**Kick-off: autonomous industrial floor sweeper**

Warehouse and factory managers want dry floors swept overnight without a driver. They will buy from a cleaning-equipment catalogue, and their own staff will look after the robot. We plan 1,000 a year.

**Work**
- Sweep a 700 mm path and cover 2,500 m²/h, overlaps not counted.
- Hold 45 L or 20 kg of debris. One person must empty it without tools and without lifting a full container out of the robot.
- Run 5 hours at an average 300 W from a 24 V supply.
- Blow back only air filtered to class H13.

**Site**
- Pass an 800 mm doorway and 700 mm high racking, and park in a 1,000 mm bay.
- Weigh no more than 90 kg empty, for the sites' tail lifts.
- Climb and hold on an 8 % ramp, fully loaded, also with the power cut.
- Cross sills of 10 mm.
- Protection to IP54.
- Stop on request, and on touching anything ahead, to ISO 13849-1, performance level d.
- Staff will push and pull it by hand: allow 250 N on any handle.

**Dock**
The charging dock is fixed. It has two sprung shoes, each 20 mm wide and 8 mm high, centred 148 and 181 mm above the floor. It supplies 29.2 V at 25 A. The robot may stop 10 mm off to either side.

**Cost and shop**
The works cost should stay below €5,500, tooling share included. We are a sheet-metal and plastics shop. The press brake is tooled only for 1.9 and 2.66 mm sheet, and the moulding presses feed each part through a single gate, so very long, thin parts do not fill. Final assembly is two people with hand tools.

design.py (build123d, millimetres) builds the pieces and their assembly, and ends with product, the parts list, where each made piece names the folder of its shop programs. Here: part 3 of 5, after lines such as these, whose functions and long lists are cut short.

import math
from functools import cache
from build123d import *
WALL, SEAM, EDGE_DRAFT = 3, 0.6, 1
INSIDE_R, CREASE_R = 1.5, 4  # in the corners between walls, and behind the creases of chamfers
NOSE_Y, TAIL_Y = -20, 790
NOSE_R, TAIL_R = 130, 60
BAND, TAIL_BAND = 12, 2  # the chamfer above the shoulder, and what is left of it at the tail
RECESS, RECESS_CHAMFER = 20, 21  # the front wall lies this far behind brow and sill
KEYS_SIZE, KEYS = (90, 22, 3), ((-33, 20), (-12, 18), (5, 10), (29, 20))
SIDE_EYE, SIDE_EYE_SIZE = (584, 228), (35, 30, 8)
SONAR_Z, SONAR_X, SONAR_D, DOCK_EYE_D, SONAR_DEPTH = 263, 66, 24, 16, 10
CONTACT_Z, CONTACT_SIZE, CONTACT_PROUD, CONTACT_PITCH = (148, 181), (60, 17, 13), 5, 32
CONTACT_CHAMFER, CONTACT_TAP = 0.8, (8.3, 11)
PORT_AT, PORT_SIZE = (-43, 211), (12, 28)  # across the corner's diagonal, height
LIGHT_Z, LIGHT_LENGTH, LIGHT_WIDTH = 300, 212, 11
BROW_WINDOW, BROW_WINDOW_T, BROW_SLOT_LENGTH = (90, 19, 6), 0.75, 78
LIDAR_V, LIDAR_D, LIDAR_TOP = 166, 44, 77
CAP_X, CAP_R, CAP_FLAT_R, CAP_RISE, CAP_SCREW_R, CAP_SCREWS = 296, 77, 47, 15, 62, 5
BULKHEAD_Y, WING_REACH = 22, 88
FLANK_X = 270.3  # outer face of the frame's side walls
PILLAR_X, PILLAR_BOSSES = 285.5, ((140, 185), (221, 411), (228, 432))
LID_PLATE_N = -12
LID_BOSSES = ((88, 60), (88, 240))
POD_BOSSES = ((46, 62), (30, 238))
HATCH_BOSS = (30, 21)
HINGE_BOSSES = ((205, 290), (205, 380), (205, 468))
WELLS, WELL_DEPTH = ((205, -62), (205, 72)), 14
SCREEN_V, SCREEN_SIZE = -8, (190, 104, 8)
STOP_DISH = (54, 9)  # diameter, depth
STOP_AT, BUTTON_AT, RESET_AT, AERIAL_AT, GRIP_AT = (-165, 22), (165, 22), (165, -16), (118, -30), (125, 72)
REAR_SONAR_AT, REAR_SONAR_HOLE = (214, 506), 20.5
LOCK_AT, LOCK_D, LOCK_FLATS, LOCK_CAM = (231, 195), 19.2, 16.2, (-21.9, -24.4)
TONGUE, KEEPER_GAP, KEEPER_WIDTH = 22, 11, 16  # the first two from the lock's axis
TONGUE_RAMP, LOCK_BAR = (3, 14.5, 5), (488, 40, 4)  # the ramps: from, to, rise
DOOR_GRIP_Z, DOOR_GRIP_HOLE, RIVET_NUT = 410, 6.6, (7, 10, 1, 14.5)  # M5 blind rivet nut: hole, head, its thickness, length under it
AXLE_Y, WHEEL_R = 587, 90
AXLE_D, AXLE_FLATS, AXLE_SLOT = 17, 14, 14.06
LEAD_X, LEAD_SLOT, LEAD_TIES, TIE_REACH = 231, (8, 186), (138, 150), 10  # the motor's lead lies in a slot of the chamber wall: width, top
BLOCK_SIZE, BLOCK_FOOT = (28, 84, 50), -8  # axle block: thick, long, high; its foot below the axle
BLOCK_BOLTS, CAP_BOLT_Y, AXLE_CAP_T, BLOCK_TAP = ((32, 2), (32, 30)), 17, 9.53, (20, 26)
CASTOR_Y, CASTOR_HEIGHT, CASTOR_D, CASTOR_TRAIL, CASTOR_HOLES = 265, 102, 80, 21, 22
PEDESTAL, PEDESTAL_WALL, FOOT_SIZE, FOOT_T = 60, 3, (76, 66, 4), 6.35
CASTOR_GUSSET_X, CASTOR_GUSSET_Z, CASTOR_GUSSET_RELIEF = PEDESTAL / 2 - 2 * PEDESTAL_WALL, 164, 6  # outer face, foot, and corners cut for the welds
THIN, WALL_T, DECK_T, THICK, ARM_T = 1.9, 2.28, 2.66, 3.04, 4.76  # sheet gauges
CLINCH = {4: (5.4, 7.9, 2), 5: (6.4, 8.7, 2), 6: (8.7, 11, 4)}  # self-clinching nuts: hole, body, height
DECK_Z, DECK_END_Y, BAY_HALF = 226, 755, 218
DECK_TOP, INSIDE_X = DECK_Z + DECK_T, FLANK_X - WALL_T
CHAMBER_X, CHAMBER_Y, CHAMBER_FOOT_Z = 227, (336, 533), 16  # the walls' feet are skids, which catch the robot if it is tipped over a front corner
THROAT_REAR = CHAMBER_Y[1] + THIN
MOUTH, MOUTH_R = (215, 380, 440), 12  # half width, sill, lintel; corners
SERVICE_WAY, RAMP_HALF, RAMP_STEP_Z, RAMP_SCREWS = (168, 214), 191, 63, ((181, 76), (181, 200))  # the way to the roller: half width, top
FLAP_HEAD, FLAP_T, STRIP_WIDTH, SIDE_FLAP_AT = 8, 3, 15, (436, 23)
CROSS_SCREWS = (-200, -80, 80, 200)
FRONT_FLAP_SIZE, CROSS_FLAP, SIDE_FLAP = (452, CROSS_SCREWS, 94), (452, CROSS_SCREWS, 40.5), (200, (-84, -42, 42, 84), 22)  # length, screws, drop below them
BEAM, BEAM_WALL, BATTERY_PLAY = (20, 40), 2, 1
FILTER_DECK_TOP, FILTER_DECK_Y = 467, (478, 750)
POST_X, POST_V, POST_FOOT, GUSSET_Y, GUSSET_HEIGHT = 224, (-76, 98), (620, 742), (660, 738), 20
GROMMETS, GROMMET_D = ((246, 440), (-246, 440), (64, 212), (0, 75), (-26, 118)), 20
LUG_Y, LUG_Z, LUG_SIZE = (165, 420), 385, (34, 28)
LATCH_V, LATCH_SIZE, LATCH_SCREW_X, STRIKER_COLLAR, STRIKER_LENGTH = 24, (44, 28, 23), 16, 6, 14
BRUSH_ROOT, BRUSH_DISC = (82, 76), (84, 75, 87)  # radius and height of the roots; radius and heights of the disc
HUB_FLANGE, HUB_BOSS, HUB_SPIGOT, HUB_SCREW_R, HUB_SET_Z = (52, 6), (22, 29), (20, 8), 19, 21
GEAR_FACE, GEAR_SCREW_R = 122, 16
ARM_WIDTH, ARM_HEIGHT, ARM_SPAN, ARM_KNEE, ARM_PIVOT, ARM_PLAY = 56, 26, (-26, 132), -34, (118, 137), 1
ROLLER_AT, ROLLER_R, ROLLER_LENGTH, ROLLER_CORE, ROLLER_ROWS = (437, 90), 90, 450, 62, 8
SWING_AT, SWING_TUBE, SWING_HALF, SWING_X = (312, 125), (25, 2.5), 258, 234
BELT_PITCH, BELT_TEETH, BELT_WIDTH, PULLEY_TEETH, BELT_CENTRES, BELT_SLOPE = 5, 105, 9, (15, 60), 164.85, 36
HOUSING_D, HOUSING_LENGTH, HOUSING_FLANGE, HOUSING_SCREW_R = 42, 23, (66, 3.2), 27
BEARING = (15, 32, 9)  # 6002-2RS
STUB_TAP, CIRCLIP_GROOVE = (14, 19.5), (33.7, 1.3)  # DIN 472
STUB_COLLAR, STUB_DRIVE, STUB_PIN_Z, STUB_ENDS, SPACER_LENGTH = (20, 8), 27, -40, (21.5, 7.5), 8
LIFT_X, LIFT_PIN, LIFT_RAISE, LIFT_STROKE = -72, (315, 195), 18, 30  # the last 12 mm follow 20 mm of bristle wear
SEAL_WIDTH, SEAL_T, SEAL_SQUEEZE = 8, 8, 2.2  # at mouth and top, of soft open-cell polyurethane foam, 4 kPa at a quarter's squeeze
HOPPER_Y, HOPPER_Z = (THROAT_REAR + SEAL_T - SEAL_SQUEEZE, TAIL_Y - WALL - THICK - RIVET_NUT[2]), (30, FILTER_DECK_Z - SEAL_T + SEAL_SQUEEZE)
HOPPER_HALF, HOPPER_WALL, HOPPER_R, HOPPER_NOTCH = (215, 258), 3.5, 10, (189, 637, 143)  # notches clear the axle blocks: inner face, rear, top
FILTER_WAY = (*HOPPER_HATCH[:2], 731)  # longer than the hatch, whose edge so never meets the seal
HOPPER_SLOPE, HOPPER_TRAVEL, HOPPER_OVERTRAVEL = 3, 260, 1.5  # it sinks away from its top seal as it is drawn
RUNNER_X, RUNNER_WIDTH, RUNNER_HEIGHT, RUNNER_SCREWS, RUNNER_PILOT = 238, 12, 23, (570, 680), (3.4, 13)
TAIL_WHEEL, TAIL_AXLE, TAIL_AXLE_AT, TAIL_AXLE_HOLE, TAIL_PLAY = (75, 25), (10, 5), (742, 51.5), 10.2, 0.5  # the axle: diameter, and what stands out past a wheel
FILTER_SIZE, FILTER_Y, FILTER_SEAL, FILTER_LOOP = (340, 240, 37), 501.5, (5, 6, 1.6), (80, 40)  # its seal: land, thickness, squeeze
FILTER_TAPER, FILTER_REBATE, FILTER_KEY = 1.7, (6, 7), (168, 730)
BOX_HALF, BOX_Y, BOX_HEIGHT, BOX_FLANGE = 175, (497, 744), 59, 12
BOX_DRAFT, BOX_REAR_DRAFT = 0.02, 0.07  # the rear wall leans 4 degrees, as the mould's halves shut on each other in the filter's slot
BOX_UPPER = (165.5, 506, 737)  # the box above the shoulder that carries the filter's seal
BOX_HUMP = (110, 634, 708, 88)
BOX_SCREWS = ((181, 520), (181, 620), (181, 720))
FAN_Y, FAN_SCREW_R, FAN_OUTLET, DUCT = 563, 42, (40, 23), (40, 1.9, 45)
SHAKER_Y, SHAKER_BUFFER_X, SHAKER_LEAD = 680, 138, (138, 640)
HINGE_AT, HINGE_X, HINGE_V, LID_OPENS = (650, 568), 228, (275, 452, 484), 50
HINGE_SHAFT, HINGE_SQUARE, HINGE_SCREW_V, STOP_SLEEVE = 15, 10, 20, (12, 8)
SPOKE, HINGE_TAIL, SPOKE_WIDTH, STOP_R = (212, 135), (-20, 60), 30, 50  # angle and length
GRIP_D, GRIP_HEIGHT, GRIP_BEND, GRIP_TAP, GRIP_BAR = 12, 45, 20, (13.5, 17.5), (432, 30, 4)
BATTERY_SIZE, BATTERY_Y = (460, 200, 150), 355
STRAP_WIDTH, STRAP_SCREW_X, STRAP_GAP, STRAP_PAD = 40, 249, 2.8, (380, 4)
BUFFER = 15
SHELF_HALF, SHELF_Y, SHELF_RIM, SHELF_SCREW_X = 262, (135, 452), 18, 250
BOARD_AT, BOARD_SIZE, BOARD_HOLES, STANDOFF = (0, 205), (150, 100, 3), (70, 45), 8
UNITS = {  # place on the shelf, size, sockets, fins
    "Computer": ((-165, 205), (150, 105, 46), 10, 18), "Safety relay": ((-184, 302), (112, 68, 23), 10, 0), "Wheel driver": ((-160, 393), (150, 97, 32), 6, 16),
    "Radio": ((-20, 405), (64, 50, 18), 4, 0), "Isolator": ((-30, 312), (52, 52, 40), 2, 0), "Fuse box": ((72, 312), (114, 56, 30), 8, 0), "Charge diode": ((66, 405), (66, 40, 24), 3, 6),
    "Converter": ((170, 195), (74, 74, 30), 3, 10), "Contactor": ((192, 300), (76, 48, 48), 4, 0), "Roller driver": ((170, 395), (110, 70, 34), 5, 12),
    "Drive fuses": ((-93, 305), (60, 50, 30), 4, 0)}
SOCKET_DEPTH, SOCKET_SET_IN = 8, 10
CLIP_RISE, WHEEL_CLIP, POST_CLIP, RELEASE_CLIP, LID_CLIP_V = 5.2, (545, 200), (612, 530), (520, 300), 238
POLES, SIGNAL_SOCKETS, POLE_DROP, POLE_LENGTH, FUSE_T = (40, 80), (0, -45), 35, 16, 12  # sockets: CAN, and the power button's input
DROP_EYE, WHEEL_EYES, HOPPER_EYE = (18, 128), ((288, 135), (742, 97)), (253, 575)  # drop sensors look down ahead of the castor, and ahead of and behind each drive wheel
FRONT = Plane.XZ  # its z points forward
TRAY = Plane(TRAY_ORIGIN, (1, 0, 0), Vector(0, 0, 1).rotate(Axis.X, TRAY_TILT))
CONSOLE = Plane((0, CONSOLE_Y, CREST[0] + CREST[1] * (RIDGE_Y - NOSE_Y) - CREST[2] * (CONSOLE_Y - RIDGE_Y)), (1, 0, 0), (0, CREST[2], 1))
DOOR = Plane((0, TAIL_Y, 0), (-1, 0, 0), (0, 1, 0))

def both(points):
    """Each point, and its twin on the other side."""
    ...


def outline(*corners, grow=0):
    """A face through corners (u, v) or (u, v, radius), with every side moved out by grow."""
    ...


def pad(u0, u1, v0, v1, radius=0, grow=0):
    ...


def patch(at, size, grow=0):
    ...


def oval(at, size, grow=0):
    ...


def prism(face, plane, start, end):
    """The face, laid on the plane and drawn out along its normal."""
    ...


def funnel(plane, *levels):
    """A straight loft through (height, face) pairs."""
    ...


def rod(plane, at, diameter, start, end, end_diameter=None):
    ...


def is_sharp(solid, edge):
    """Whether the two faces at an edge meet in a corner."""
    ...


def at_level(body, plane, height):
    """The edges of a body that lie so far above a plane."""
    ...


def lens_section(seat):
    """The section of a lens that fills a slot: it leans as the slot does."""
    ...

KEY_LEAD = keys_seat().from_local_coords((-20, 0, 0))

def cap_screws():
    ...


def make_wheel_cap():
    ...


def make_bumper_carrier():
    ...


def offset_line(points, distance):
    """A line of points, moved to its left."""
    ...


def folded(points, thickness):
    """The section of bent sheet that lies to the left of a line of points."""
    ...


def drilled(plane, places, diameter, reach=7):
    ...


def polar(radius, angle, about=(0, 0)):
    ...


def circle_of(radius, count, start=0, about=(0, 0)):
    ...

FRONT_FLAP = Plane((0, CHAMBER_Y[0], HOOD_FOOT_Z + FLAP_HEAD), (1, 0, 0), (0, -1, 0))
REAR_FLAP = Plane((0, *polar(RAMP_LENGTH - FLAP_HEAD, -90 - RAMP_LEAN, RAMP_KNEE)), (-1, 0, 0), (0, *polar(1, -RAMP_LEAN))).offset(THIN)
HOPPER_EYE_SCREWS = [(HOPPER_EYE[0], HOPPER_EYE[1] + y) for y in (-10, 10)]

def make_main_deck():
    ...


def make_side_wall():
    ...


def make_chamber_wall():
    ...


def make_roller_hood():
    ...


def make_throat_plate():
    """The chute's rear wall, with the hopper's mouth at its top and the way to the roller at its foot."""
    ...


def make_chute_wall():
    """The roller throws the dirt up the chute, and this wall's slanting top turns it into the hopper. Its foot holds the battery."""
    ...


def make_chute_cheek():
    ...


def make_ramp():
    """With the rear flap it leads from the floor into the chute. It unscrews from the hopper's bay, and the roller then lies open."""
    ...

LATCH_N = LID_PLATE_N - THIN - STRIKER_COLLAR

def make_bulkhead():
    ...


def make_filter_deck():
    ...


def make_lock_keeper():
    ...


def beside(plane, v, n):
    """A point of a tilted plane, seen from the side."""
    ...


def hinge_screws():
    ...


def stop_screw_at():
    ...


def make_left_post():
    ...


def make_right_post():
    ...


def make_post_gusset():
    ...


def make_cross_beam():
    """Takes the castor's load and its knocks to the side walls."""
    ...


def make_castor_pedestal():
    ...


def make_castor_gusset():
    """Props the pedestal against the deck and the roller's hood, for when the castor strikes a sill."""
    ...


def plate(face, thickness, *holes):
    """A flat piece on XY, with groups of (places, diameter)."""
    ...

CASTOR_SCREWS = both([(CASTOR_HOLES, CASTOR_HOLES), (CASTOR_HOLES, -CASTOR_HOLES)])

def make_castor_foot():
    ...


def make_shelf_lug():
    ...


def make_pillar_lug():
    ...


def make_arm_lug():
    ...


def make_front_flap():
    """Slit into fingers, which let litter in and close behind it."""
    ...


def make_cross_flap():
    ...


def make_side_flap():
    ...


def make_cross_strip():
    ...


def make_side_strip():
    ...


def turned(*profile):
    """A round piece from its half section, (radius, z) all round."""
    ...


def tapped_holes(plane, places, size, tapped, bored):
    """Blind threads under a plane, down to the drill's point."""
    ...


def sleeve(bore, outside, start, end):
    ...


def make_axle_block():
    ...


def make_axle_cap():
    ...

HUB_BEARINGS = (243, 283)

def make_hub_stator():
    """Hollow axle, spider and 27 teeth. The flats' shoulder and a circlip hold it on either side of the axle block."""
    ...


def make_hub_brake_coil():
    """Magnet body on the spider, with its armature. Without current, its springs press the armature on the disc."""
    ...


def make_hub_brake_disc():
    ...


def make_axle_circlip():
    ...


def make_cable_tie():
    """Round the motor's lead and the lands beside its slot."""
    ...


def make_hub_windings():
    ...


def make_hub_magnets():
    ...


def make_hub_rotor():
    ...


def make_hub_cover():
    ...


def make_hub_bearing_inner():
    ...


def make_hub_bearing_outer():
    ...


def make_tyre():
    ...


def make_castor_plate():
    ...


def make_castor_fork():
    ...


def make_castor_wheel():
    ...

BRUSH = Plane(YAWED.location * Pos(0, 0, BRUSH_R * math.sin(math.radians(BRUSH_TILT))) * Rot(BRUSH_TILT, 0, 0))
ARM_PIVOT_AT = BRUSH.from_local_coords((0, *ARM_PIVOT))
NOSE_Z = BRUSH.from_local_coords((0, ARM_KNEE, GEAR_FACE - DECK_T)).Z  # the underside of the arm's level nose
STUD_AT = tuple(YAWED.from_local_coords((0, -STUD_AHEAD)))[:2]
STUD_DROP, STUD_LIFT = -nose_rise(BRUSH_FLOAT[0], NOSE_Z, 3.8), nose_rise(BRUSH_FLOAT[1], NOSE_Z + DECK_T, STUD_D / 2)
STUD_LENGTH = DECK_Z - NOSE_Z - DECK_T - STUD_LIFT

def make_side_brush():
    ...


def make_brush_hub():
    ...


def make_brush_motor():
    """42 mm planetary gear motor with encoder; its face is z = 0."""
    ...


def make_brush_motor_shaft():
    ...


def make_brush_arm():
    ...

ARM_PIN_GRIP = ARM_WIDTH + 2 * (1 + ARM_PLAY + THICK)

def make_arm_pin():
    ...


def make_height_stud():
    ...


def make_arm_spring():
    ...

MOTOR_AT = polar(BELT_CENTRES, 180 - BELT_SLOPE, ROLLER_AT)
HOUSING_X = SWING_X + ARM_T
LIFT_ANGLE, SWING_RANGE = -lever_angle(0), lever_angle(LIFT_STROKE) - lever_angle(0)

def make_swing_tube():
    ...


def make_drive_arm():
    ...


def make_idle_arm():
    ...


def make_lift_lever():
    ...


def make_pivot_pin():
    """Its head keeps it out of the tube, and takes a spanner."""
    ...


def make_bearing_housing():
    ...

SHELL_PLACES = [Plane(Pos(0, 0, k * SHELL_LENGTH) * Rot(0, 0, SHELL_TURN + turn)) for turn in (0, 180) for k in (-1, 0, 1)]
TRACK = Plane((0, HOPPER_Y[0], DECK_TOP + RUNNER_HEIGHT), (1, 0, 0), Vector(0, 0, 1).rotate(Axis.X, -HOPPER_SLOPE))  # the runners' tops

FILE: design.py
def make_hopper_runner():
    """A wedge that carries the hopper's shoulder, with a stop at its front."""
    stop, top, (pilot, depth) = HOPPER_Y[0] - HOPPER_OVERTRAVEL, TRACK.origin.Z + 22, RUNNER_PILOT
    level = lambda y: TRACK.origin.Z - (y - HOPPER_Y[0]) * math.tan(math.radians(HOPPER_SLOPE))
    with BuildPart() as runner:
        with BuildSketch(Plane.YZ):
            add(outline((stop - 18, DECK_TOP), (DECK_END_Y, DECK_TOP), (DECK_END_Y, DECK_TOP + 4), (DECK_END_Y - 14, level(DECK_END_Y - 14), 20), (stop, level(stop), 3), (stop, top, 3), (stop - 18, top, 10)))
        extrude(amount=RUNNER_WIDTH / 2, both=True)
        add([Pos(0, y, DECK_TOP) * turned((0, 0), (pilot / 2, 0), (pilot / 2, depth - 0.3 * pilot), (0, depth)) for y in RUNNER_SCREWS], mode=Mode.SUBTRACT)
    return runner.part


TAIL_WHEEL_X = HOPPER_HALF[0] + TAIL_PLAY
TAIL_CAP_X = TAIL_WHEEL_X + TAIL_WHEEL[1] + TAIL_PLAY


def make_tail_axle():
    d, end = TAIL_AXLE
    return rod(Plane.XY, (0, 0), d, -TAIL_CAP_X - end, TAIL_CAP_X + end)


def make_tail_wheel():
    r, width, bore = TAIL_WHEEL[0] / 2, TAIL_WHEEL[1], TAIL_AXLE[0] / 2 + 0.1
    side = [(bore, 0), (11, 0), (11, 10), (r - 9, 10), (r - 9, 2.5), (r, 2.5, 5)]
    return turned(*side, *[(x, width - z, *rest) for x, z, *rest in side[::-1]])


def make_push_cap():
    r = TAIL_AXLE[0] / 2 - 0.02
    return turned((r, 0), (9.75, 0), (9.75, 7.4, 6), (0, 7.4), (0, 7), (2.9, 7), (9.3, 3), (9.3, 0.4), (r, 1.4))


def make_rivet_nut():
    """As it is sold; setting folds its neck to a collar behind the hopper's wall"""
    hole, head, thickness, length = RIVET_NUT
    return turned((2.8, thickness), (head / 2, thickness), (head / 2, 0), (hole / 2, 0), (hole / 2, -length), (2.5, -length), (2.5, 5.5 - length), (2.8, 5.5 - length))


def make_mouth_seal():
    return plate(pad(-MOUTH[0], *MOUTH, MOUTH_R, SEAL_WIDTH) - pad(-MOUTH[0], *MOUTH, MOUTH_R), SEAL_T)


def make_top_seal():
    return plate(pad(-FILTER_WAY[0], *FILTER_WAY, MOUTH_R, SEAL_WIDTH) - pad(-FILTER_WAY[0], *FILTER_WAY, MOUTH_R), SEAL_T)


SHAKER_Z = FILTER_SIZE[2] + 2.2 + WALL_T  # the shaker stands on its screws' heads on the filter, which lifts it 0.5 against its buffers

FILTER_TOP = Plane((0, SHAKER_Y - 10, FILTER_SIZE[2]), (1, 0, 0), Vector(0, 0, 1).rotate(Axis.X, FILTER_TAPER))  # above the filter deck
BOX_SEAT = FILTER_TOP.offset(FILTER_SEAL[1] - FILTER_SEAL[2])


def make_filter():
    """A pleated panel in a wedge of a frame, which slides in free and meets its seal only at the end. It has a bar that the shaker's screw heads bear on,
    a finger loop that ends just short of the door, and a rebate for the key that keeps it from going in upside down."""
    (width, length, height), (loop_width, loop_length), (rebate, rebate_height) = FILTER_SIZE, FILTER_LOOP, FILTER_REBATE
    half, rear = width / 2, FILTER_Y + length
    pleats = [(x, 4 if k % 2 else height - 8) for k, x in enumerate(range(-162, 163, 12))]
    with BuildPart() as panel:
        add(prism(pad(-half, half, FILTER_Y, rear) - pad(10 - half, half - 10, FILTER_Y + 10, rear - 10), Plane.XY, 0, height + 5))
        split(bisect_by=FILTER_TOP, keep=Keep.BOTTOM)
        add(prism(pad(half - rebate, half, FILTER_Y, rear), Plane.XY, 0, rebate_height), mode=Mode.SUBTRACT)
        add(prism(outline(*pleats, *[(x, z + 2) for x, z in pleats[::-1]]), FRONT, -FILTER_Y - 10, 10 - rear))
        add(prism(pad(5 - half, half - 5, SHAKER_Y - 10, SHAKER_Y + 10), Plane.XY, height - 4, height))
        add(prism(pad(-loop_width / 2, loop_width / 2, rear - 8, rear + loop_length, 8) - pad(8 - loop_width / 2, loop_width / 2 - 8, rear + 3, rear + loop_length - 8, 5), Plane.XY, 17, 25))
    return panel.part


def make_filter_seal():
    """On the clean side, so that the fan's suction draws the filter tighter. Soft closed-cell EPDM sponge, 10 kPa at a quarter's squeeze, which lets no air through."""
    (width, length, _), (land, thickness, _), front = FILTER_SIZE, FILTER_SEAL, FILTER_Y - FILTER_TOP.origin.Y
    rim = lambda grow: pad(-width / 2, width / 2, front, front + length, 4 + land, grow)
    return plate(rim(-1.5) - rim(-1.5 - land), thickness)


@cache
def box_body(wall=0):
    """The filter box as a solid, drawn on to 40 below its foot at z = 0."""
    half, y0, y1, top = BOX_HUMP
    with BuildPart() as body:
        add(funnel(Plane.XY, *[(z, pad(-BOX_HALF, BOX_HALF, BOX_Y[0], BOX_Y[1] - (BOX_REAR_DRAFT - BOX_DRAFT) * z, 7, -wall - BOX_DRAFT * z)) for z in (-40, BOX_HEIGHT)]))
        split(bisect_by=BOX_SEAT.offset(WALL - wall), keep=Keep.BOTTOM)
        fillet(at_level(body, BOX_SEAT, WALL - wall), INSIDE_R)
        add(funnel(Plane.XY, *[(z, pad(-BOX_UPPER[0], *BOX_UPPER, 7, -wall - BOX_DRAFT * (z - 30))) for z in (30, BOX_HEIGHT - wall)]))
        fillet(at_level(body, Plane.XY, BOX_HEIGHT - wall), INSIDE_R + WALL - wall)
        add(funnel(Plane.XY, *[(z, pad(-half, half, y0, y1, 14, -wall - 0.03 * (z - BOX_HEIGHT))) for z in (BOX_HEIGHT - 10, top - wall)]))
        fillet(body.edges().group_by(Axis.Z)[-1], 6 - wall)
        if not wall:
            add(prism(pad(-BOX_HALF - BOX_FLANGE, BOX_HALF + BOX_FLANGE, BOX_Y[0] - 8, BOX_Y[1] - 6, 6), Plane.XY, -40, WALL))
            fillet([e for plane, height in ((Plane.XY, WALL), (BOX_SEAT, WALL), (Plane.XY, BOX_HEIGHT)) for e in at_level(body, plane, height) if is_sharp(body.part, e) and e.is_interior], INSIDE_R)
    return body.part


def make_filter_box():
    with BuildPart() as box:
        add(box_body())
        add(box_body(WALL), mode=Mode.SUBTRACT)
        split(bisect_by=Plane.XY)
        slot = prism(outline(*both([(FILTER_SIZE[0] / 2 + 1.7, -1)]), *both([(FILTER_SIZE[0] / 2 + 0.5, BOX_HEIGHT)])[::-1]), FRONT, 12 - BOX_Y[1], -BOX_Y[1] - 2)
        add(slot.split(BOX_SEAT, Keep.BOTTOM), mode=Mode.SUBTRACT)  # the filter slides in here
        roof = Plane.XY.offset(BOX_HEIGHT)
        add(drilled(roof, [(0, FAN_Y)], 52) + drilled(roof, circle_of(FAN_SCREW_R, 3, 90, (0, FAN_Y)) + both([(SHAKER_BUFFER_X, SHAKER_Y)]), 4.5) + drilled(roof, [SHAKER_LEAD], 10) + drilled(Plane.XY, both(BOX_SCREWS), 5), mode=Mode.SUBTRACT)
    return box.part


def make_fan():
    with BuildPart() as fan:
        add(turned((0, 0), (62, 0, 6), (62, 46, 6), (32, 46), (32, 62, 3), (0, 62)))
        add(rod(FRONT, FAN_OUTLET, 36, 0, 78))
        add([turned((0, -1), (25, -1), (25, 8), (59, 8), (59, 42), (4.1, 42), (4.1, 56), (0, 56)), rod(FRONT, FAN_OUTLET, 30, 0, 79)], mode=Mode.SUBTRACT)
        add([rod(Plane.XY, at, 4, 0, 6.5) for at in circle_of(FAN_SCREW_R, 3, 90)], mode=Mode.SUBTRACT)
    return fan.part


def make_fan_impeller():
    with BuildPart() as impeller:
        add(turned((0, 30), (9, 30), (12, 38), (50, 38), (50, 40), (4, 40), (4, 55.8), (0, 55.8)))
        with BuildSketch(Plane.XY.offset(12)):
            with PolarLocations(35, 9):
                Rectangle(28, 1.5, rotation=35)
        extrude(amount=26)
    return impeller.part


def make_exhaust_duct():
    outside, wall, length = DUCT
    return sleeve(outside - 2 * wall, outside, 0, length)


def make_shaker_plate():
    return plate(patch((0, 0), (2 * SHAKER_BUFFER_X + 24, 44, 8)), WALL_T, (both([(SHAKER_BUFFER_X, 0)]), 4.5), (both([(22, 0)]), 4.5))


def make_shaker_motor():
    with BuildPart() as motor:
        add([rod(Plane.YZ, (0, 20), 30, -32, 32), prism(pad(-30, 30, -9, 9), Plane.XY, 0, 9)])
        add([rod(Plane.YZ, (0, 20), 4.2, 22, 33), *(rod(Plane.XY, at, 4, 0, 7) for at in both([(22, 0)]))], mode=Mode.SUBTRACT)
    return motor.part


def make_shaker_weight():
    with BuildPart() as weight:
        add(rod(Plane.YZ, (0, 20), 28, 33, 43) & prism(pad(-20, 20, 0, 21), Plane.YZ, 30, 50))
        add([rod(Plane.YZ, (0, 20), 10, 32.2, 43), rod(Plane.YZ, (0, 20), 4, 22.2, 43)])
    return weight.part


def make_lock_body():
    """Quarter-turn lock; z points out of the door."""
    with BuildPart() as body:
        add(rod(Plane.XY, (0, 0), LOCK_D - 0.2, 0, -17.5) & prism(pad(0.1 - LOCK_FLATS / 2, LOCK_FLATS / 2 - 0.1, -12, 12), Plane.XY, -20, 0))
        add(turned((0, 0), (11.5, 0), (10, 3), (0, 3)))
        add(rod(Plane.XY, (0, 0), 12.2, 4, -20), mode=Mode.SUBTRACT)
    return body.part


def make_lock_nut():
    with BuildPart() as nut:
        with BuildSketch():
            RegularPolygon(11, 6, major_radius=False)
            Circle(9.5, mode=Mode.SUBTRACT)
        extrude(amount=4)
    return nut.part


def make_lock_spindle():
    with BuildPart() as spindle:
        add(turned((0, LOCK_CAM[0]), (6, LOCK_CAM[0]), (6, 3.1), (7, 3.1), (7, 4), (0, 4)))
        add([prism(pad(-4, 4, -4, 4), Plane.XY, LOCK_CAM[1] + 0.2, LOCK_CAM[0]), prism(pad(-3, 3, -20, 20, 2.5), Plane.XY, 4, 18)])
        add(rod(Plane.XY, (0, 0), 5, LOCK_CAM[1], LOCK_CAM[1] + 10), mode=Mode.SUBTRACT)
    return spindle.part


def make_lock_tongue():
    """Its wings are ramps that gather the hopper 5 mm out, and draw it home."""
    (flat, tip, rise), (back, front) = TONGUE_RAMP, LOCK_CAM
    face = [(-tip, back - rise), (-flat, back), (flat, back), (tip, back - rise)]
    with BuildPart() as tongue:
        with BuildSketch(FRONT):
            add(outline(*face, *[(x, z + front - back) for x, z in face[::-1]]))
        extrude(amount=-TONGUE)
        add(prism(pad(-tip, tip, KEEPER_GAP - 1, TONGUE, 4), Plane.XY, -40, 0), mode=Mode.INTERSECT)
        add(prism(outline((-7, -7, 5), (7, -7, 5), (7, 6), (flat, KEEPER_GAP - 1), (-flat, KEEPER_GAP - 1), (-7, 6)) - pad(-4.05, 4.05, -4.05, 4.05), Plane.XY, *LOCK_CAM))
    return tongue.part


# ================================================================ Lid fittings and console
LIDAR_SCREWS = both([(24, LIDAR_V - 24), (24, LIDAR_V + 24)])


def make_lid_plate():
    half = [(40, 9, 6), (58, 46, 8), (98, 48, 8), (98, 252, 8)]
    face = outline(*half, *[(-x, *rest) for x, *rest in half[::-1]]) - [pad(-66, 66, 80, 122, 10), pad(46, 78, 135, 220, 8), pad(-78, -46, 135, 220, 8)]
    return plate(face, -THIN, (both(LID_BOSSES + POD_BOSSES + (HATCH_BOSS,)), 5), (LIDAR_SCREWS + [(0, LATCH_V)], 4.5), ([(0, LIDAR_V)], 16))


NECK = (beside(TRAY, sum(HINGE_V[1:]) / 2, -32), polar(SPOKE[1], SPOKE[0], HINGE_AT))


@cache
def make_left_hinge_arm():
    """A gooseneck that reaches under the console's front edge."""
    across, x, (front, root, rear) = Plane(TRAY.origin, TRAY.x_dir, -TRAY.y_dir), HINGE_X + DECK_T, HINGE_V
    line = [*NECK, HINGE_AT, polar(HINGE_TAIL[1], HINGE_TAIL[0], HINGE_AT)]
    upper, lower = offset_line(line, SPOKE_WIDTH / 2), offset_line(line, -SPOKE_WIDTH / 2)
    head = [(*beside(TRAY, root - 6, -44), 25), (*beside(TRAY, front, -30), 4), beside(TRAY, front, -5), beside(TRAY, rear, -5), (*beside(TRAY, rear, -34), 6)]
    with BuildPart() as arm:
        with BuildSketch(across.offset(20 - front)):
            add(folded([(x, -170), (x, LID_PLATE_N), (HINGE_BOSSES[0][0] - 10, LID_PLATE_N)], DECK_T))
        extrude(amount=-480)
        with BuildSketch(Plane.YZ):
            add(outline(*head, (*upper[1], 6), (*upper[2], SPOKE_WIDTH / 2), (*upper[3], 4), (*lower[3], 4), (*lower[2], 4), (*lower[1], 20)))
            add(patch(HINGE_AT, (HINGE_SQUARE + 0.15, HINGE_SQUARE + 0.15)), mode=Mode.SUBTRACT)
        extrude(amount=300, mode=Mode.INTERSECT)
        add(drilled(TRAY.offset(LID_PLATE_N), HINGE_BOSSES, 5), mode=Mode.SUBTRACT)
    return arm.part


def make_right_hinge_arm():
    return mirror(make_left_hinge_arm(), Plane.YZ)


HINGE_SHOULDER = HINGE_X - POST_X + DECK_T


def make_torque_hinge():
    """Its flange's face is z = 0, and its shaft points to +z."""
    with BuildPart() as body:
        add([plate(oval((0, 0), (2 * HINGE_SCREW_V + 14, 17.5)), -3, (both([(HINGE_SCREW_V, 0)]), 5.5)), rod(Plane.XY, (0, 0), 22, -3, -32)])
        add(rod(Plane.XY, (0, 0), HINGE_SHAFT + 0.1, 0, -28.1), mode=Mode.SUBTRACT)
    return body.part


def make_torque_hinge_shaft():
    half = HINGE_SQUARE / 2
    with BuildPart() as shaft:
        add([rod(Plane.XY, (0, 0), HINGE_SHAFT, -28, HINGE_SHOULDER), prism(pad(-half, half, -half, half, 0.5), Plane.XY, HINGE_SHOULDER, HINGE_SHOULDER + DECK_T - 0.2)])
        add(rod(Plane.XY, (0, 0), 6, HINGE_SHOULDER + DECK_T, HINGE_SHOULDER - 10), mode=Mode.SUBTRACT)
    return shaft.part


def make_lid_latch():
    """It hangs under the bulkhead's tab. The floor of its mouth is the ejector, which the striker holds down."""
    with BuildPart() as latch:
        add(prism(patch((0, 0), (*LATCH_SIZE[:2], 2)), Plane.XY, 0, -LATCH_SIZE[2]))
        add([rod(Plane.XY, (0, 0), 10, 0, THIN - STRIKER_LENGTH), *(rod(Plane.XY, at, 4, 0, -8) for at in both([(LATCH_SCREW_X, 0)]))], mode=Mode.SUBTRACT)
    return latch.part


def make_striker():
    return turned((0, 0), (2, 0), (2, STRIKER_COLLAR), (7, STRIKER_COLLAR), (7, 0), (3, 0), (3, -7), (2, -7), (2, -10), (3, -10), (1, -STRIKER_LENGTH), (0, -STRIKER_LENGTH))


def make_grip_bar():
    """Takes a push on the grip to the posts, past the console's skin."""
    return plate(patch((0, 0), GRIP_BAR), -ARM_T, (both([(GRIP_AT[0], 0)]), 6.6), (both([(WELLS[1][0], 0)]), 5))


def make_lidar():
    with BuildPart() as lidar:
        add(prism(patch((0, 0), (65, 65, 8)), Plane.XY, 0, 45))
        add([prism(pad(-40, 40, -40, 40) - pad(-29, 29, -29, 29, 6), Plane.XY, z, z + 3) for z in (10, 16, 22, 28)], mode=Mode.SUBTRACT)
        add(rod(Plane.XY, (0, 0), LIDAR_D - 1, 45, 58))
        add([rod(Plane.XY, (x, v - LIDAR_V), 4, 0, 8) for x, v in LIDAR_SCREWS], mode=Mode.SUBTRACT)
    return lidar.part


def make_lidar_window():
    r, top = LIDAR_D / 2, LIDAR_TOP - LID_PLATE_N
    return turned((0, 58), (r - 1, 58), (r, 62), (r, top, r - 0.01), (0, top))


def make_screen():
    with BuildPart() as screen:
        add([prism(patch((0, 0), SCREEN_SIZE), Plane.XY, 0, 2.5), prism(patch((0, 0), SCREEN_SIZE, -6.3), Plane.XY, -18, 0)])
        add(prism(patch((0, 0), (156, 86)), Plane.XY, 2.2, 3), mode=Mode.SUBTRACT)
    return screen.part


def make_stop_body():
    return turned((0, -13), (11, -13), (11, 0), (14.75, 0), (14.75, 11, 1), (8.1, 11), (8.1, -2), (0, -2))


def make_stop_head():
    return turned((0, 3), (8, 3), (8, 20), (20, 20), (20, 36, 5), (0, 39))


def make_stop_nut():
    return sleeve(22, 29, -WALL - 6, -WALL)


def make_stop_contacts():
    return prism(pad(-10, 10, -19, 19, 2), Plane.XY, -47, -13)


def make_power_button():
    return turned((0, -28), (8, -28), (8, -14), (9.5, -14), (9.5, 0), (11, 0), (10, 2), (7.5, 2), (7.5, 1.4), (0, 1.4))


def make_button_nut():
    return sleeve(19, 25, -WALL - 3, -WALL)


def make_aerial():
    with BuildPart() as aerial:
        add(turned((0, -12), (5, -12), (5, 0), (10, 0), (9, 5), (4.5, 6), (4.5, 15, 3), (0, 15)))
        add(rod(FRONT, (0, 10.5), 7, 0, -48, 6))
    return aerial.part


def make_aerial_nut():
    return sleeve(10, 16, -WALL - 3, -WALL)


def make_grip():
    x = GRIP_AT[0]
    with BuildPart() as grip:
        with BuildLine(Plane.XZ):
            FilletPolyline((-x, 0), (-x, GRIP_HEIGHT), (x, GRIP_HEIGHT), (x, 0), radius=GRIP_BEND)
        with BuildSketch():
            with Locations((-x, 0)):
                Circle(GRIP_D / 2)
        sweep()
        add(tapped_holes(-Plane.XY, both([(x, 0)]), 6, *GRIP_TAP), mode=Mode.SUBTRACT)
    return grip.part


# ================================================================ Sensors and contacts
def make_contact():
    depth = CONTACT_SIZE[2]
    with BuildPart() as contact:
        add(prism(oval((0, 0), CONTACT_SIZE), Plane.XY, 0, depth))
        chamfer(contact.edges().group_by(Axis.Z)[-1], CONTACT_CHAMFER)
        add(tapped_holes(-Plane.XY, both([(CONTACT_PITCH / 2, 0)]), 4, *CONTACT_TAP), mode=Mode.SUBTRACT)
    return contact.part


def make_ring_terminal():
    with BuildPart() as terminal:
        add([sleeve(4.3, 8, 0, 1), prism(pad(3, 12, -2.5, 2.5), Plane.XY, 0, 1), prism(pad(7, 14, -2.5, 2.5), Plane.XY, 0, 4.5)])
    return terminal.part


def make_depth_camera():
    with BuildPart() as camera:
        add(prism(pad(-63, 63, -10, 10, 6), Plane.XY, 0, 16))
        fillet(camera.edges().group_by(Axis.Z)[-1], 3)
        add([rod(Plane.XY, at, 4, 0, 7) for at in both([(45, 0)])], mode=Mode.SUBTRACT)
    return camera.part


def eye(diameter, length):
    r = diameter / 2
    return turned((0, -length), (r - 2, -length), (r - 2, 0), (r, 0), (r, 1.5), (r - 2, 2), (0.55 * r, 0.62 * r, 0.8 * r), (0, 0.62 * r))


def make_sonar():
    return eye(SONAR_D, 24)


def make_docking_camera():
    return eye(DOCK_EYE_D, 20)


def make_corner_sensor():
    x = PORT_AT[0]
    reach = math.sqrt((NOSE_R - RECESS) ** 2 - x ** 2)
    with BuildPart() as sensor:
        add(prism(oval((0, 0), PORT_SIZE), Plane.XY, 80, 110))
        split(bisect_by=Plane((0, 0, reach - 1.6), z_dir=(x, 0, reach)), keep=Keep.BOTTOM)
    return sensor.part


def make_side_sensor():
    with BuildPart() as sensor:
        add([prism(patch((0, 0), SIDE_EYE_SIZE), Plane.XY, -WALL, 0), prism(patch((0, 0), SIDE_EYE_SIZE, 4), Plane.XY, -WALL - 12, -WALL)])
    return sensor.part


def make_key_strip():
    with BuildPart() as strip:
        add(prism(patch((0, 0), KEYS_SIZE), Plane.XY, 0, 1.2))
        add([rod(Plane.XY, (x, 0), d, 1.2, 3, d - 1.5) for x, d in KEYS])
    return strip.part


def make_led_strip():
    return prism(patch((0, 0), (LIGHT_LENGTH - 16, 6)), Plane.XY, -1.5, 0)


def make_status_lamp():
    return prism(patch((0, 0), (BROW_SLOT_LENGTH - 4, 6)), Plane.XY, -1.5, 0)


def make_drop_sensor():
    with BuildPart() as sensor:
        add(prism(pad(-11, 11, -12, 8, 2), Plane.XY, 0, 16))
        add(rod(Plane.XY, (0, 0), 4, 0, 7), mode=Mode.SUBTRACT)
    return sensor.part


def make_hopper_sensor():
    return plate(patch((0, 0), (30, 16, 2)), 7.3, (both([(10, 0)]), 4.5))


# ================================================================ Battery and electronics
SHELF_TOP = LUG_Z + WALL_T + BUFFER + THIN


def make_battery():
    width, length, height = BATTERY_SIZE
    with BuildPart() as battery:
        add(prism(patch((0, 0), (width, length, 10)), Plane.XY, 0, height))
        fillet(battery.edges().group_by(Axis.Z)[-1], 4)
        add([rod(FRONT, (x, height - POLE_DROP), d, length / 2, length / 2 + POLE_LENGTH) for x, d in zip(POLES + SIGNAL_SOCKETS, (22, 22, 14, 14))])
        add(rod(FRONT, (POLES[0], height - POLE_DROP), 8, length / 2 + 4, length / 2 + POLE_LENGTH), mode=Mode.SUBTRACT)
    return battery.part


def make_main_fuse():
    return plate(pad(-30, 13, -13, 13, 3), FUSE_T, ([(0, 0)], 8.4))


def make_battery_strap():
    x, top, foot = BATTERY_SIZE[0] / 2 + BATTERY_PLAY, BATTERY_SIZE[2] + STRAP_GAP, STRAP_SCREW_X + 11
    with BuildPart() as strap:
        with BuildSketch(FRONT):
            add(folded([(-foot, 0), (-x, 0), (-x, top), (x, top), (x, 0), (foot, 0)], THIN))
        extrude(amount=STRAP_WIDTH / 2, both=True)
        add(drilled(Plane.XY, both([(STRAP_SCREW_X, 0)]), 6.6), mode=Mode.SUBTRACT)
    return strap.part


def make_battery_pad():
    length, thickness = STRAP_PAD
    return prism(pad(-length / 2, length / 2, -STRAP_WIDTH / 2, STRAP_WIDTH / 2), Plane.XY, -thickness, 0)


def unit_screws(name):
    """Two tapped holes under a unit, on its diagonal."""
    width, length, _ = UNITS[name][1]
    return [(side * (width / 2 - 10), side * (length / 2 - 10)) for side in (1, -1)]


def shelf_screws():
    return [(at[0] + x, at[1] + y) for name, (at, *_) in UNITS.items() for x, y in unit_screws(name)]


BOARD_SCREWS = both([BOARD_HOLES, (BOARD_HOLES[0], -BOARD_HOLES[1])])


def make_electronics_shelf():
    (y0, y1), floor = SHELF_Y, -THIN
    with BuildPart() as shelf:
        with BuildSketch(Plane.YZ):
            add(folded([(y0, floor - SHELF_RIM), (y0, floor), (y1, floor), (y1, floor - SHELF_RIM)], THIN))
        extrude(amount=SHELF_HALF, both=True)
        add(drilled(Plane.XY, shelf_screws() + both([(SHELF_SCREW_X, y) for y in LUG_Y]), 4.5), mode=Mode.SUBTRACT)
        add(drilled(Plane.XY, [(BOARD_AT[0] + x, BOARD_AT[1] + y) for x, y in BOARD_SCREWS], 4.2), mode=Mode.SUBTRACT)
    return shelf.part


def unit(name):
    """A boxed unit with cooling fins on top and a row of sockets along its front."""
    _, (width, length, height), ways, fins = UNITS[name]
    with BuildPart() as box:
        add(prism(patch((0, 0), (width, length, 3)), Plane.XY, 0, height))
        with BuildSketch(Plane.XY.offset(height - SOCKET_DEPTH)):
            with Locations((0, SOCKET_SET_IN - length / 2)):
                with GridLocations((width - 12) / ways, 1, ways, 1):
                    Rectangle((width - 12) / ways - 4, 9)
            if fins:
                with Locations((0, 12)):
                    with GridLocations((width - 8) / fins, 1, fins, 1):
                        Rectangle((width - 8) / fins - 2.5, length - 20)
        extrude(amount=SOCKET_DEPTH, mode=Mode.SUBTRACT)
        add([rod(Plane.XY, at, 4, 0, 7) for at in unit_screws(name)], mode=Mode.SUBTRACT)
    return box.part


def make_computer():
    return unit("Computer")


def make_safety_relay():
    return unit("Safety relay")


def make_wheel_driver():
    return unit("Wheel driver")


def make_radio():
    return unit("Radio")


def make_isolator():
    height = UNITS["Isolator"][1][2]
    with BuildPart() as isolator:
        add(unit("Isolator"))
        add([rod(Plane.XY, (0, 8), 30, height, height + 4), prism(patch((0, 8), (30, 7, 3)), Plane.XY, height, height + 16)])  # its knob
    return isolator.part


def make_drive_fuses():
    return unit("Drive fuses")


def make_fuse_box():
    return unit("Fuse box")


def make_charge_diode():
    return unit("Charge diode")


def make_converter():
    return unit("Converter")


def make_contactor():
    return unit("Contactor")


def make_roller_driver():
    return unit("Roller driver")


def make_controller_board():
    return plate(patch((0, 0), BOARD_SIZE), 1.6, (BOARD_SCREWS, 3.2))


# ================================================================ Standard parts
def socket(across, top, depth):
    return prism(outline(*circle_of(across / math.sqrt(3), 6)), Plane.XY, top - depth, top + 1)


def shank(d, length):
    return [(d / 2, 0), (d / 2, 0.12 * d - length), (0.38 * d, -length), (0, -length)]


@cache
def button_screw(d, length):
    """ISO 7380."""
    head, key, height = {3: 5.7, 4: 7.6, 5: 9.5, 6: 10.5, 8: 14}[d], {3: 2, 4: 2.5, 5: 3, 6: 4, 8: 5}[d], 0.55 * d
    return turned(*shank(d, length), (0, height), (0.42 * d, height), (0.43 * head, 0.5 * height), (head / 2, 0.15 * height), (head / 2, 0)) - socket(key, height, 0.55 * height)


@cache
def set_screw(d, length):
    """ISO 4026."""
    return turned(*shank(d, length), (0, 0)) - socket(d / 2, 0, 0.4 * length)


@cache
def tapping_screw(length):
    """4.2 pan head, with a cross recess."""
    recess = [prism(pad(-a, a, -b, b), Plane.XY, 1.8, 4) for a, b in ((2, 0.45), (0.45, 2))]
    return turned((2.1, 0), (2.1, 3.36 - length), (0.4, -length), (0, -length), (0, 3.49), (2.6, 3.49), (4, 2), (4, 0)) - recess


@cache
def clinch_nut(d):
    hole, body, height = CLINCH[d]
    return turned((d / 2, -0.9), (hole / 2, -0.9), (hole / 2, 0), (body / 2, 0), (body / 2, height), (d / 2, height))


def make_cable_clip():
    """The cable runs along x."""
    with BuildPart() as clip:
        add([prism(patch((0, 0), (18, 18, 2)), Plane.XY, 0, 1.5), rod(Plane.YZ, (0, CLIP_RISE), 9.6, -4, 4)])
        add(rod(Plane.YZ, (0, CLIP_RISE), 7.2, -4, 4), mode=Mode.SUBTRACT)
    return clip.part


def make_lock_nut_m6():
    """ISO 7040."""
    with BuildPart() as nut:
        add([prism(outline(*circle_of(10 / math.sqrt(3), 6)), Plane.XY, 0, 5.2), rod(Plane.XY, (0, 0), 9.4, 5.2, 7, 8)])
        add(rod(Plane.XY, (0, 0), 6, -1, 8), mode=Mode.SUBTRACT)
    return nut.part


def flanged_bush(bore, length, flange):
    """Moulded 0.08 over its seat. Its flange is shut in, so it can't creep out."""
    return turned((bore / 2, 1), (flange / 2, 1), (flange / 2, 0), (bore / 2 + 1.04, 0), (bore / 2 + 1.04, 1 - length), (bore / 2, 1 - length))


def make_e_clip():
    """DIN 6799, groove 7."""
    return sleeve(7, 14, 0, 0.9) - prism(outline((0, -2.9), (8, -4.5), (8, 4.5), (0, 2.9)), Plane.XY, -1, 2)


def make_bearing_inner():
    r, width = BEARING[0] / 2, BEARING[2]
    return turned((r + 0.3, 0), (10.2, 0), (10.2, width), (r + 0.3, width), (r, width - 0.3), (r, 0.3))


def make_bearing_outer():
    r, width = BEARING[1] / 2, BEARING[2]
    return turned((10.3, 0), (r - 0.3, 0), (r, 0.3), (r, width - 0.3), (r - 0.3, width), (10.3, width))


def make_circlip():
    return sleeve(28, CIRCLIP_GROOVE[0], 0, 1.2) - prism(pad(0, 20, -3, 3), Plane.XY, -1, 2)


def make_buffer():
    return turned((0, 5), (2, 5), (2, 0), (BUFFER / 2, 0), (BUFFER / 2, BUFFER), (2, BUFFER), (2, BUFFER - 5), (0, BUFFER - 5))


def grommet(hole, sheet):
    """It is pushed in from one side, until its tapered barb springs out behind the sheet."""
    r, lip, barb = hole / 2, hole / 8, 1
    return turned((r - 2.5, -3), (r - 1, -3), (r + barb, 0), (r, 0), (r, sheet), (r + lip, sheet), (r + lip, sheet + 2), (r - 2.5, sheet + 2))


# ================================================================ Places
PLACES = {}


def seats(planes, places=((0, 0),), n=0, flip=False):
    """Places on one plane or several, n along the normal."""
    planes = planes if isinstance(planes, list) else [planes]
    return [Plane(p.from_local_coords((*at, n)), p.x_dir, p.z_dir * (-1 if flip else 1)) for p in planes for at in places]


def paired(planes, hand=1):
    """Places on the left, then their twins on the right."""
    planes = planes if isinstance(planes, list) else [planes]
    twin = lambda v: Vector(-v.X, v.Y, v.Z)
    return planes + [Plane(twin(p.origin), twin(p.x_dir) * hand, twin(p.z_dir)) for p in planes]


def upright(*points):
    return [Plane(tuple(p), (1, 0, 0), (0, 0, 1)) for p in points]


def radial(planes, x, n):
    """Places whose z points out along the planes' x."""
    return [Plane(p.from_local_coords((x, 0, n)), p.y_dir, p.x_dir) for p in planes]


def copies(name, shape, planes=Plane.XY):
    PLACES[name] = planes if isinstance(planes, list) else [planes]
    return [p.location * shape for p in PLACES[name]]


SIDE, BACK = Plane.YZ, Plane((0, 0, 0), (-1, 0, 0), (0, 1, 0))
WHEELS = paired(seats(SIDE, [(AXLE_Y, WHEEL_R)]), -1)
AXLE_CAPS = paired(Plane((CHAMBER_X - BLOCK_SIZE[0] / 2, AXLE_Y, WHEEL_R - AXLE_D / 2), (0, 1, 0), (0, 0, -1)))
CASTOR = Plane.XY.shift_origin((0, CASTOR_Y, 0)).offset(CASTOR_HEIGHT)
BRUSHES = paired(BRUSH, -1)
ARM_PINS = paired(Plane(ARM_PIVOT_AT, (0, 0, -1), -BRUSH.x_dir))
ARM_LUGS = [Plane(ARM_PINS[0].from_local_coords((ARM_PIVOT_AT.Z - DECK_Z, 0, k * (ARM_PIN_GRIP / 2 - THICK))), (0, 0, -1), ARM_PINS[0].z_dir * k) for k in (1, -1)]
STUDS = upright(*both([(*STUD_AT, DECK_Z)]))
SWING = Plane(Pos(0, *SWING_AT) * Rot(LIFT_ANGLE, 0, 0) * Pos(0, -SWING_AT[0], -SWING_AT[1]) * SIDE.location)  # the roller is parked raised
BELT_WAY = (0, *polar(1, LIFT_ANGLE - BELT_SLOPE))
ROLLER, ROLLER_MOTOR = [Plane(SWING.from_local_coords(at), BELT_WAY, (1, 0, 0)) for at in ((*ROLLER_AT, 0), (*MOTOR_AT, SWING_X))]
HOUSINGS, RAISED_PIN = paired(ROLLER.offset(HOUSING_X)), (LIFT_PIN[0] - LIFT_RAISE, LIFT_PIN[1])
MOTOR_PULLEY = ROLLER_MOTOR.offset(ARM_T + SPACER_LENGTH)
SHELLS = [Plane(ROLLER.location * place.location) for place in SHELL_PLACES]
SWINGS, GUARD = paired(seats(SIDE, [SWING_AT])), ROLLER_MOTOR.offset(ARM_T)
CROSS_FLAPS = [FRONT_FLAP, REAR_FLAP]
SIDE_FLAPS = paired(seats(SIDE, [SIDE_FLAP_AT], CHAMBER_X + ARM_T), -1)
DECK, SHELF, FILTER_DECK = Plane.XY.offset(DECK_TOP), Plane.XY.offset(SHELF_TOP), Plane.XY.offset(FILTER_DECK_TOP)
BOX_ROOF = FILTER_DECK.offset(BOX_HEIGHT)
SHAKER = seats(FILTER_DECK, [(0, SHAKER_Y)], SHAKER_Z)
BUFFERS = seats(Plane.XY, both([(SHELF_SCREW_X, y) for y in LUG_Y]), LUG_Z + WALL_T)
BOARD = seats(SHELF, [BOARD_AT], STANDOFF - THIN)
BEHIND_BULKHEAD = FRONT.offset(-BULKHEAD_Y - THIN)
CONTACTS = seats(FRONT, [(0, z) for z in CONTACT_Z], CONTACT_PROUD - NOSE_Y - CONTACT_SIZE[2])
LOCKS, HOPPER_BACK = seats(DOOR, both([LOCK_AT])[::-1]), DOOR.offset(HOPPER_Y[1] - TAIL_Y)
TAIL_AXLES = paired(seats(SIDE, [TAIL_AXLE_AT]))
HOPPER_SENSOR = Plane((*HOPPER_EYE, DECK_TOP), (0, 1, 0), (0, 0, 1))
REAR_SONARS = seats(DOOR, both([REAR_SONAR_AT])[::-1], -TAIL_BAND - 0.1)
LATCH = seats(TRAY, [(0, LATCH_V)], LATCH_N)[0]
POLE_Y, POLE_Z = BATTERY_Y - BATTERY_SIZE[1] / 2 - POLE_LENGTH, DECK_TOP + BATTERY_SIZE[2] - POLE_DROP
PLUS_POLE = seats(FRONT, [(POLES[0], POLE_Z)], -POLE_Y)
BEAM_Y = BATTERY_Y - (BATTERY_SIZE[1] + BEAM[0]) / 2 - BATTERY_PLAY
FRAME_CLIPS = [*paired(seats(SIDE, [WHEEL_CLIP], CHAMBER_X + ARM_T)), Plane((DECK_T - POST_X, *POST_CLIP), (0, 0, 1), (1, 0, 0)), Plane((-CHAMBER_X - THIN, *RELEASE_CLIP), (0, 0, 1), (-1, 0, 0))]
LID_CLIPS = [Plane((Vector(-HINGE_X, *NECK[0]) + Vector(-HINGE_X, *NECK[1])) / 2, Vector(0, *NECK[0]) - Vector(0, *NECK[1]), (1, 0, 0)), Plane(TRAY.from_local_coords((0, LID_CLIP_V, LID_PLATE_N - THIN)), TRAY.y_dir, -TRAY.z_dir)]
HINGES = paired(seats(SIDE, [HINGE_AT]))
LID_PLATE = TRAY.offset(LID_PLATE_N)

STOP, BUTTON, RESET, AERIALS = seats(CONSOLE, [STOP_AT], -STOP_DISH[1]), seats(CONSOLE, [BUTTON_AT]), seats(CONSOLE, [RESET_AT]), seats(CONSOLE, both([AERIAL_AT]))


def behind_lens(seat):
    (y0, n), (y1, _) = lens_section(seat)[2:]
    return seats(seat, [(0, (y0 + y1) / 2)], n)


if __name__ == "__main__":
    assembly = Compound(children=[
        *copies("Main deck", make_main_deck()),  # Main deck
        *copies("Side wall", make_side_wall(), upright((INSIDE_X, 0, 0), (-FLANK_X, 0, 0))),  # Side wall
        *copies("Chamber wall", make_chamber_wall(), upright((CHAMBER_X, 0, 0), (-CHAMBER_X - ARM_T, 0, 0))),  # Chamber wall
        *copies("Roller hood", make_roller_hood()),  # Roller hood
        *copies("Throat plate", make_throat_plate()),  # Throat plate
        *copies("Throat nut", clinch_nut(4), seats(FRONT, both(RAMP_SCREWS), -CHAMBER_Y[1])),  # Throat nut
        *copies("Chute wall", make_chute_wall()),  # Chute wall
        *copies("Chute cheek", make_chute_cheek(), [SIDE.offset(CHAMBER_X), SIDE.offset(-CHAMBER_X - THIN)]),  # Chute cheek
        *copies("Ramp", make_ramp()),  # Ramp
        *copies("Ramp screw", button_screw(4, 6), seats(BACK, both(RAMP_SCREWS), THROAT_REAR + THIN)),  # Ramp screw
        *copies("Flap nut", clinch_nut(4), seats(CROSS_FLAPS, [(x, 0) for x in CROSS_SCREWS], -THIN, True)),  # Flap nut
        *copies("Strap nut", clinch_nut(6), seats(DECK, both([(STRAP_SCREW_X, BATTERY_Y)]), -DECK_T, True)),  # Strap nut
        *copies("Sensor nut", clinch_nut(4), seats(DECK, HOPPER_EYE_SCREWS, -DECK_T, True)),  # Sensor nut
        *copies("Bulkhead", make_bulkhead()),  # Bulkhead
        *copies("Filter deck", make_filter_deck(), FILTER_DECK.offset(-DECK_T)),  # Filter deck
        *copies("Box nut", clinch_nut(4), seats(FILTER_DECK, both(BOX_SCREWS), -DECK_T, True)),  # Box nut
        *copies("Filter key", sleeve(3, 4.2, 0, STANDOFF), seats(FILTER_DECK, [FILTER_KEY], -DECK_T)),  # Filter key
        *copies("Lock keeper", make_lock_keeper(), upright(*both([(LOCK_AT[0], 0, 0)]))),  # Lock keeper
        *copies("Left post", make_left_post()),  # Left post
        *copies("Right post", make_right_post()),  # Right post
        *copies("Console nut", clinch_nut(4), paired(seats(CONSOLE, WELLS, -WELL_DEPTH - DECK_T, True))),  # Console nut
        *copies("Hinge nut", clinch_nut(5), paired(seats(SIDE, hinge_screws(), POST_X))),  # Hinge nut
        *copies("Lid stop nut", clinch_nut(6), paired(seats(SIDE, [stop_screw_at()], POST_X - DECK_T, True))),  # Lid stop nut
        *copies("Post gusset", make_post_gusset(), [Plane((x, y, FILTER_DECK_TOP), (1, 0, 0), (0, -1, 0)) for x in (POST_X, -INSIDE_X) for y in GUSSET_Y]),  # Post gusset
        *copies("Cross beam", make_cross_beam(), seats(SIDE, [(BEAM_Y, DECK_TOP + BEAM[1] / 2)], -INSIDE_X)),  # Cross beam
        *copies("Castor pedestal", make_castor_pedestal(), CASTOR.offset(FOOT_T)),  # Castor pedestal
        *copies("Castor foot", make_castor_foot(), CASTOR),  # Castor foot
        *copies("Castor gusset", make_castor_gusset(), [SIDE.offset(CASTOR_GUSSET_X - DECK_T), SIDE.offset(-CASTOR_GUSSET_X)]),  # Castor gusset
        *copies("Shelf lug", make_shelf_lug(), paired([Plane((INSIDE_X, y, LUG_Z), (-1, 0, 0), (0, 0, 1)) for y in LUG_Y])),  # Shelf lug
        *copies("Pillar lug", make_pillar_lug(), paired([Plane((FLANK_X, y, z), (1, 0, 0), (0, 1, 0)) for y, z in PILLAR_BOSSES])),  # Pillar lug
        *copies("Arm lug", make_arm_lug(), paired(ARM_LUGS)),  # Arm lug
        *copies("Bumper carrier", make_bumper_carrier()),  # Bumper carrier
        *copies("Grommet", grommet(GROMMET_D, DECK_T), seats(Plane.XY, GROMMETS, DECK_Z)),  # Grommet
        *copies("Lead grommet", grommet(10, WALL_T), paired(seats(SIDE, [(KEY_LEAD.Y, KEY_LEAD.Z)], INSIDE_X))),  # Lead grommet
        *copies("Frame clip", make_cable_clip(), FRAME_CLIPS),  # Frame clip
        *copies("Front flap", make_front_flap(), FRONT_FLAP),  # Front flap
        *copies("Cross flap", make_cross_flap(), REAR_FLAP),  # Cross flap
        *copies("Side flap", make_side_flap(), SIDE_FLAPS),  # Side flap
        *copies("Cross strip", make_cross_strip(), seats(CROSS_FLAPS, n=FLAP_T)),  # Cross strip
        *copies("Side strip", make_side_strip(), seats(SIDE_FLAPS, n=FLAP_T)),  # Side strip
        *copies("Flap screw", button_screw(4, 10), seats(CROSS_FLAPS, [(x, 0) for x in CROSS_SCREWS], FLAP_T + THIN)),  # Flap screw
        *copies("Side flap screw", button_screw(4, 10), seats(SIDE_FLAPS, [(x, 0) for x in SIDE_FLAP[1]], FLAP_T + THIN)),  # Side flap screw

        *copies("Axle block", make_axle_block(), seats(WHEELS, n=CHAMBER_X)),  # Axle block
        *copies("Block bolt", button_screw(8, 20), seats(WHEELS, both(BLOCK_BOLTS), CHAMBER_X + ARM_T)),  # Block bolt
        *copies("Axle cap", make_axle_cap(), AXLE_CAPS),  # Axle cap
        *copies("Axle cap bolt", button_screw(8, 25), seats(AXLE_CAPS, both([(CAP_BOLT_Y, 0)]), AXLE_CAP_T)),  # Axle cap bolt
        *copies("Hub motor stator", make_hub_stator(), WHEELS),  # Hub motor stator
        *copies("Hub motor windings", make_hub_windings(), WHEELS),  # Hub motor windings
        *copies("Hub motor magnets", make_hub_magnets(), WHEELS),  # Hub motor magnets
        *copies("Hub motor rotor", make_hub_rotor(), WHEELS),  # Hub motor rotor
        *copies("Hub motor cover", make_hub_cover(), WHEELS),  # Hub motor cover
        *copies("Hub brake coil", make_hub_brake_coil(), WHEELS),  # Hub brake coil
        *copies("Hub brake disc", make_hub_brake_disc(), WHEELS),  # Hub brake disc
        *copies("Hub bearing inner", make_hub_bearing_inner(), [w.offset(n) for w in WHEELS for n in HUB_BEARINGS]),  # Hub bearing inner
        *copies("Hub bearing outer", make_hub_bearing_outer(), [w.offset(n) for w in WHEELS for n in HUB_BEARINGS]),  # Hub bearing outer
        *copies("Tyre", make_tyre(), WHEELS),  # Tyre
        *copies("Axle circlip", make_axle_circlip(), seats(WHEELS, n=CHAMBER_X - BLOCK_SIZE[0], flip=True)),  # Axle circlip
        *copies("Cable tie", make_cable_tie(), paired([Plane((CHAMBER_X, AXLE_Y, z - 1.8), (0, -1, 0), (0, 0, 1)) for z in LEAD_TIES], -1)),  # Cable tie
        *copies("Wheel cap", make_wheel_cap(), seats(WHEELS, n=CAP_X)),  # Wheel cap
        *copies("Wheel cap screw", button_screw(4, 8), seats(WHEELS, cap_screws(), CAP_X + 2.5)),  # Wheel cap screw
        *copies("Castor plate", make_castor_plate(), CASTOR),  # Castor plate
        *copies("Castor fork", make_castor_fork(), CASTOR),  # Castor fork
        *copies("Castor wheel", make_castor_wheel(), seats(SIDE, [(CASTOR_Y + CASTOR_TRAIL, CASTOR_D / 2)])),  # Castor wheel
        *copies("Castor screw", button_screw(6, 10), seats(CASTOR, CASTOR_SCREWS, -2.5, True)),  # Castor screw

        *copies("Brush arm", make_brush_arm(), BRUSHES),  # Brush arm
        *copies("Arm bush", flanged_bush(8, 5.5, 15), [s for p in ARM_PINS for s in (p.offset(ARM_WIDTH / 2), *seats(p, n=-ARM_WIDTH / 2, flip=True))]),  # Arm bush
        *copies("Arm pin", make_arm_pin(), seats(ARM_PINS, n=ARM_PIN_GRIP / 2)),  # Arm pin
        *copies("Arm pin clip", make_e_clip(), seats(ARM_PINS, n=-ARM_PIN_GRIP / 2 - 0.45, flip=True)),  # Arm pin clip
        *copies("Height stud", make_height_stud(), STUDS),  # Height stud
        *copies("Stud screw", button_screw(6, 12), seats(STUDS, n=DECK_T)),  # Stud screw
        *copies("Arm spring", make_arm_spring(), seats(STUDS, n=-STUD_LENGTH - STUD_LIFT)),  # Arm spring
        *copies("Height nut", make_lock_nut_m6(), seats(STUDS, n=NOSE_Z - STUD_DROP - DECK_Z, flip=True)),  # Height nut
        *copies("Brush motor", make_brush_motor(), seats(BRUSHES, n=GEAR_FACE)),  # Brush motor
        *copies("Brush motor shaft", make_brush_motor_shaft(), seats(BRUSHES, n=GEAR_FACE)),  # Brush motor shaft
        *copies("Brush motor screw", button_screw(4, 8), seats(BRUSHES, circle_of(GEAR_SCREW_R, 4, 45), GEAR_FACE - DECK_T, True)),  # Brush motor screw
        *copies("Brush hub", make_brush_hub(), seats(BRUSHES, n=BRUSH_DISC[2])),  # Brush hub
        *copies("Hub set screw", set_screw(5, 8), radial(BRUSHES, 11, BRUSH_DISC[2] + HUB_SET_Z)),  # Hub set screw
        *copies("Side brush", make_side_brush(), BRUSHES),  # Side brush
        *copies("Brush screw", button_screw(5, 16), seats(BRUSHES, circle_of(HUB_SCREW_R, 3, 60), BRUSH_DISC[2] - 10, True)),  # Brush screw

        *copies("Swing tube", make_swing_tube(), SWINGS[0]),  # Swing tube
        *copies("Drive arm", make_drive_arm(), SWING.offset(SWING_X)),  # Drive arm
        *copies("Idle arm", make_idle_arm(), SWING.offset(-HOUSING_X)),  # Idle arm
        *copies("Lift lever", make_lift_lever(), SWING.offset(LIFT_X - ARM_T / 2)),  # Lift lever
        *copies("Swing bush", flanged_bush(18, 17, 26), seats(SWINGS, n=SWING_HALF)),  # Swing bush
        *copies("Pivot pin", make_pivot_pin(), seats(SWINGS, n=INSIDE_X)),  # Pivot pin
        *copies("Pivot screw", button_screw(8, 20), seats(SWINGS, n=FLANK_X)),  # Pivot screw
        *copies("Bearing housing", make_bearing_housing(), HOUSINGS),  # Bearing housing
        *copies("Housing screw", button_screw(5, 8), seats(HOUSINGS, circle_of(HOUSING_SCREW_R, 3), HOUSING_FLANGE[1])),  # Housing screw
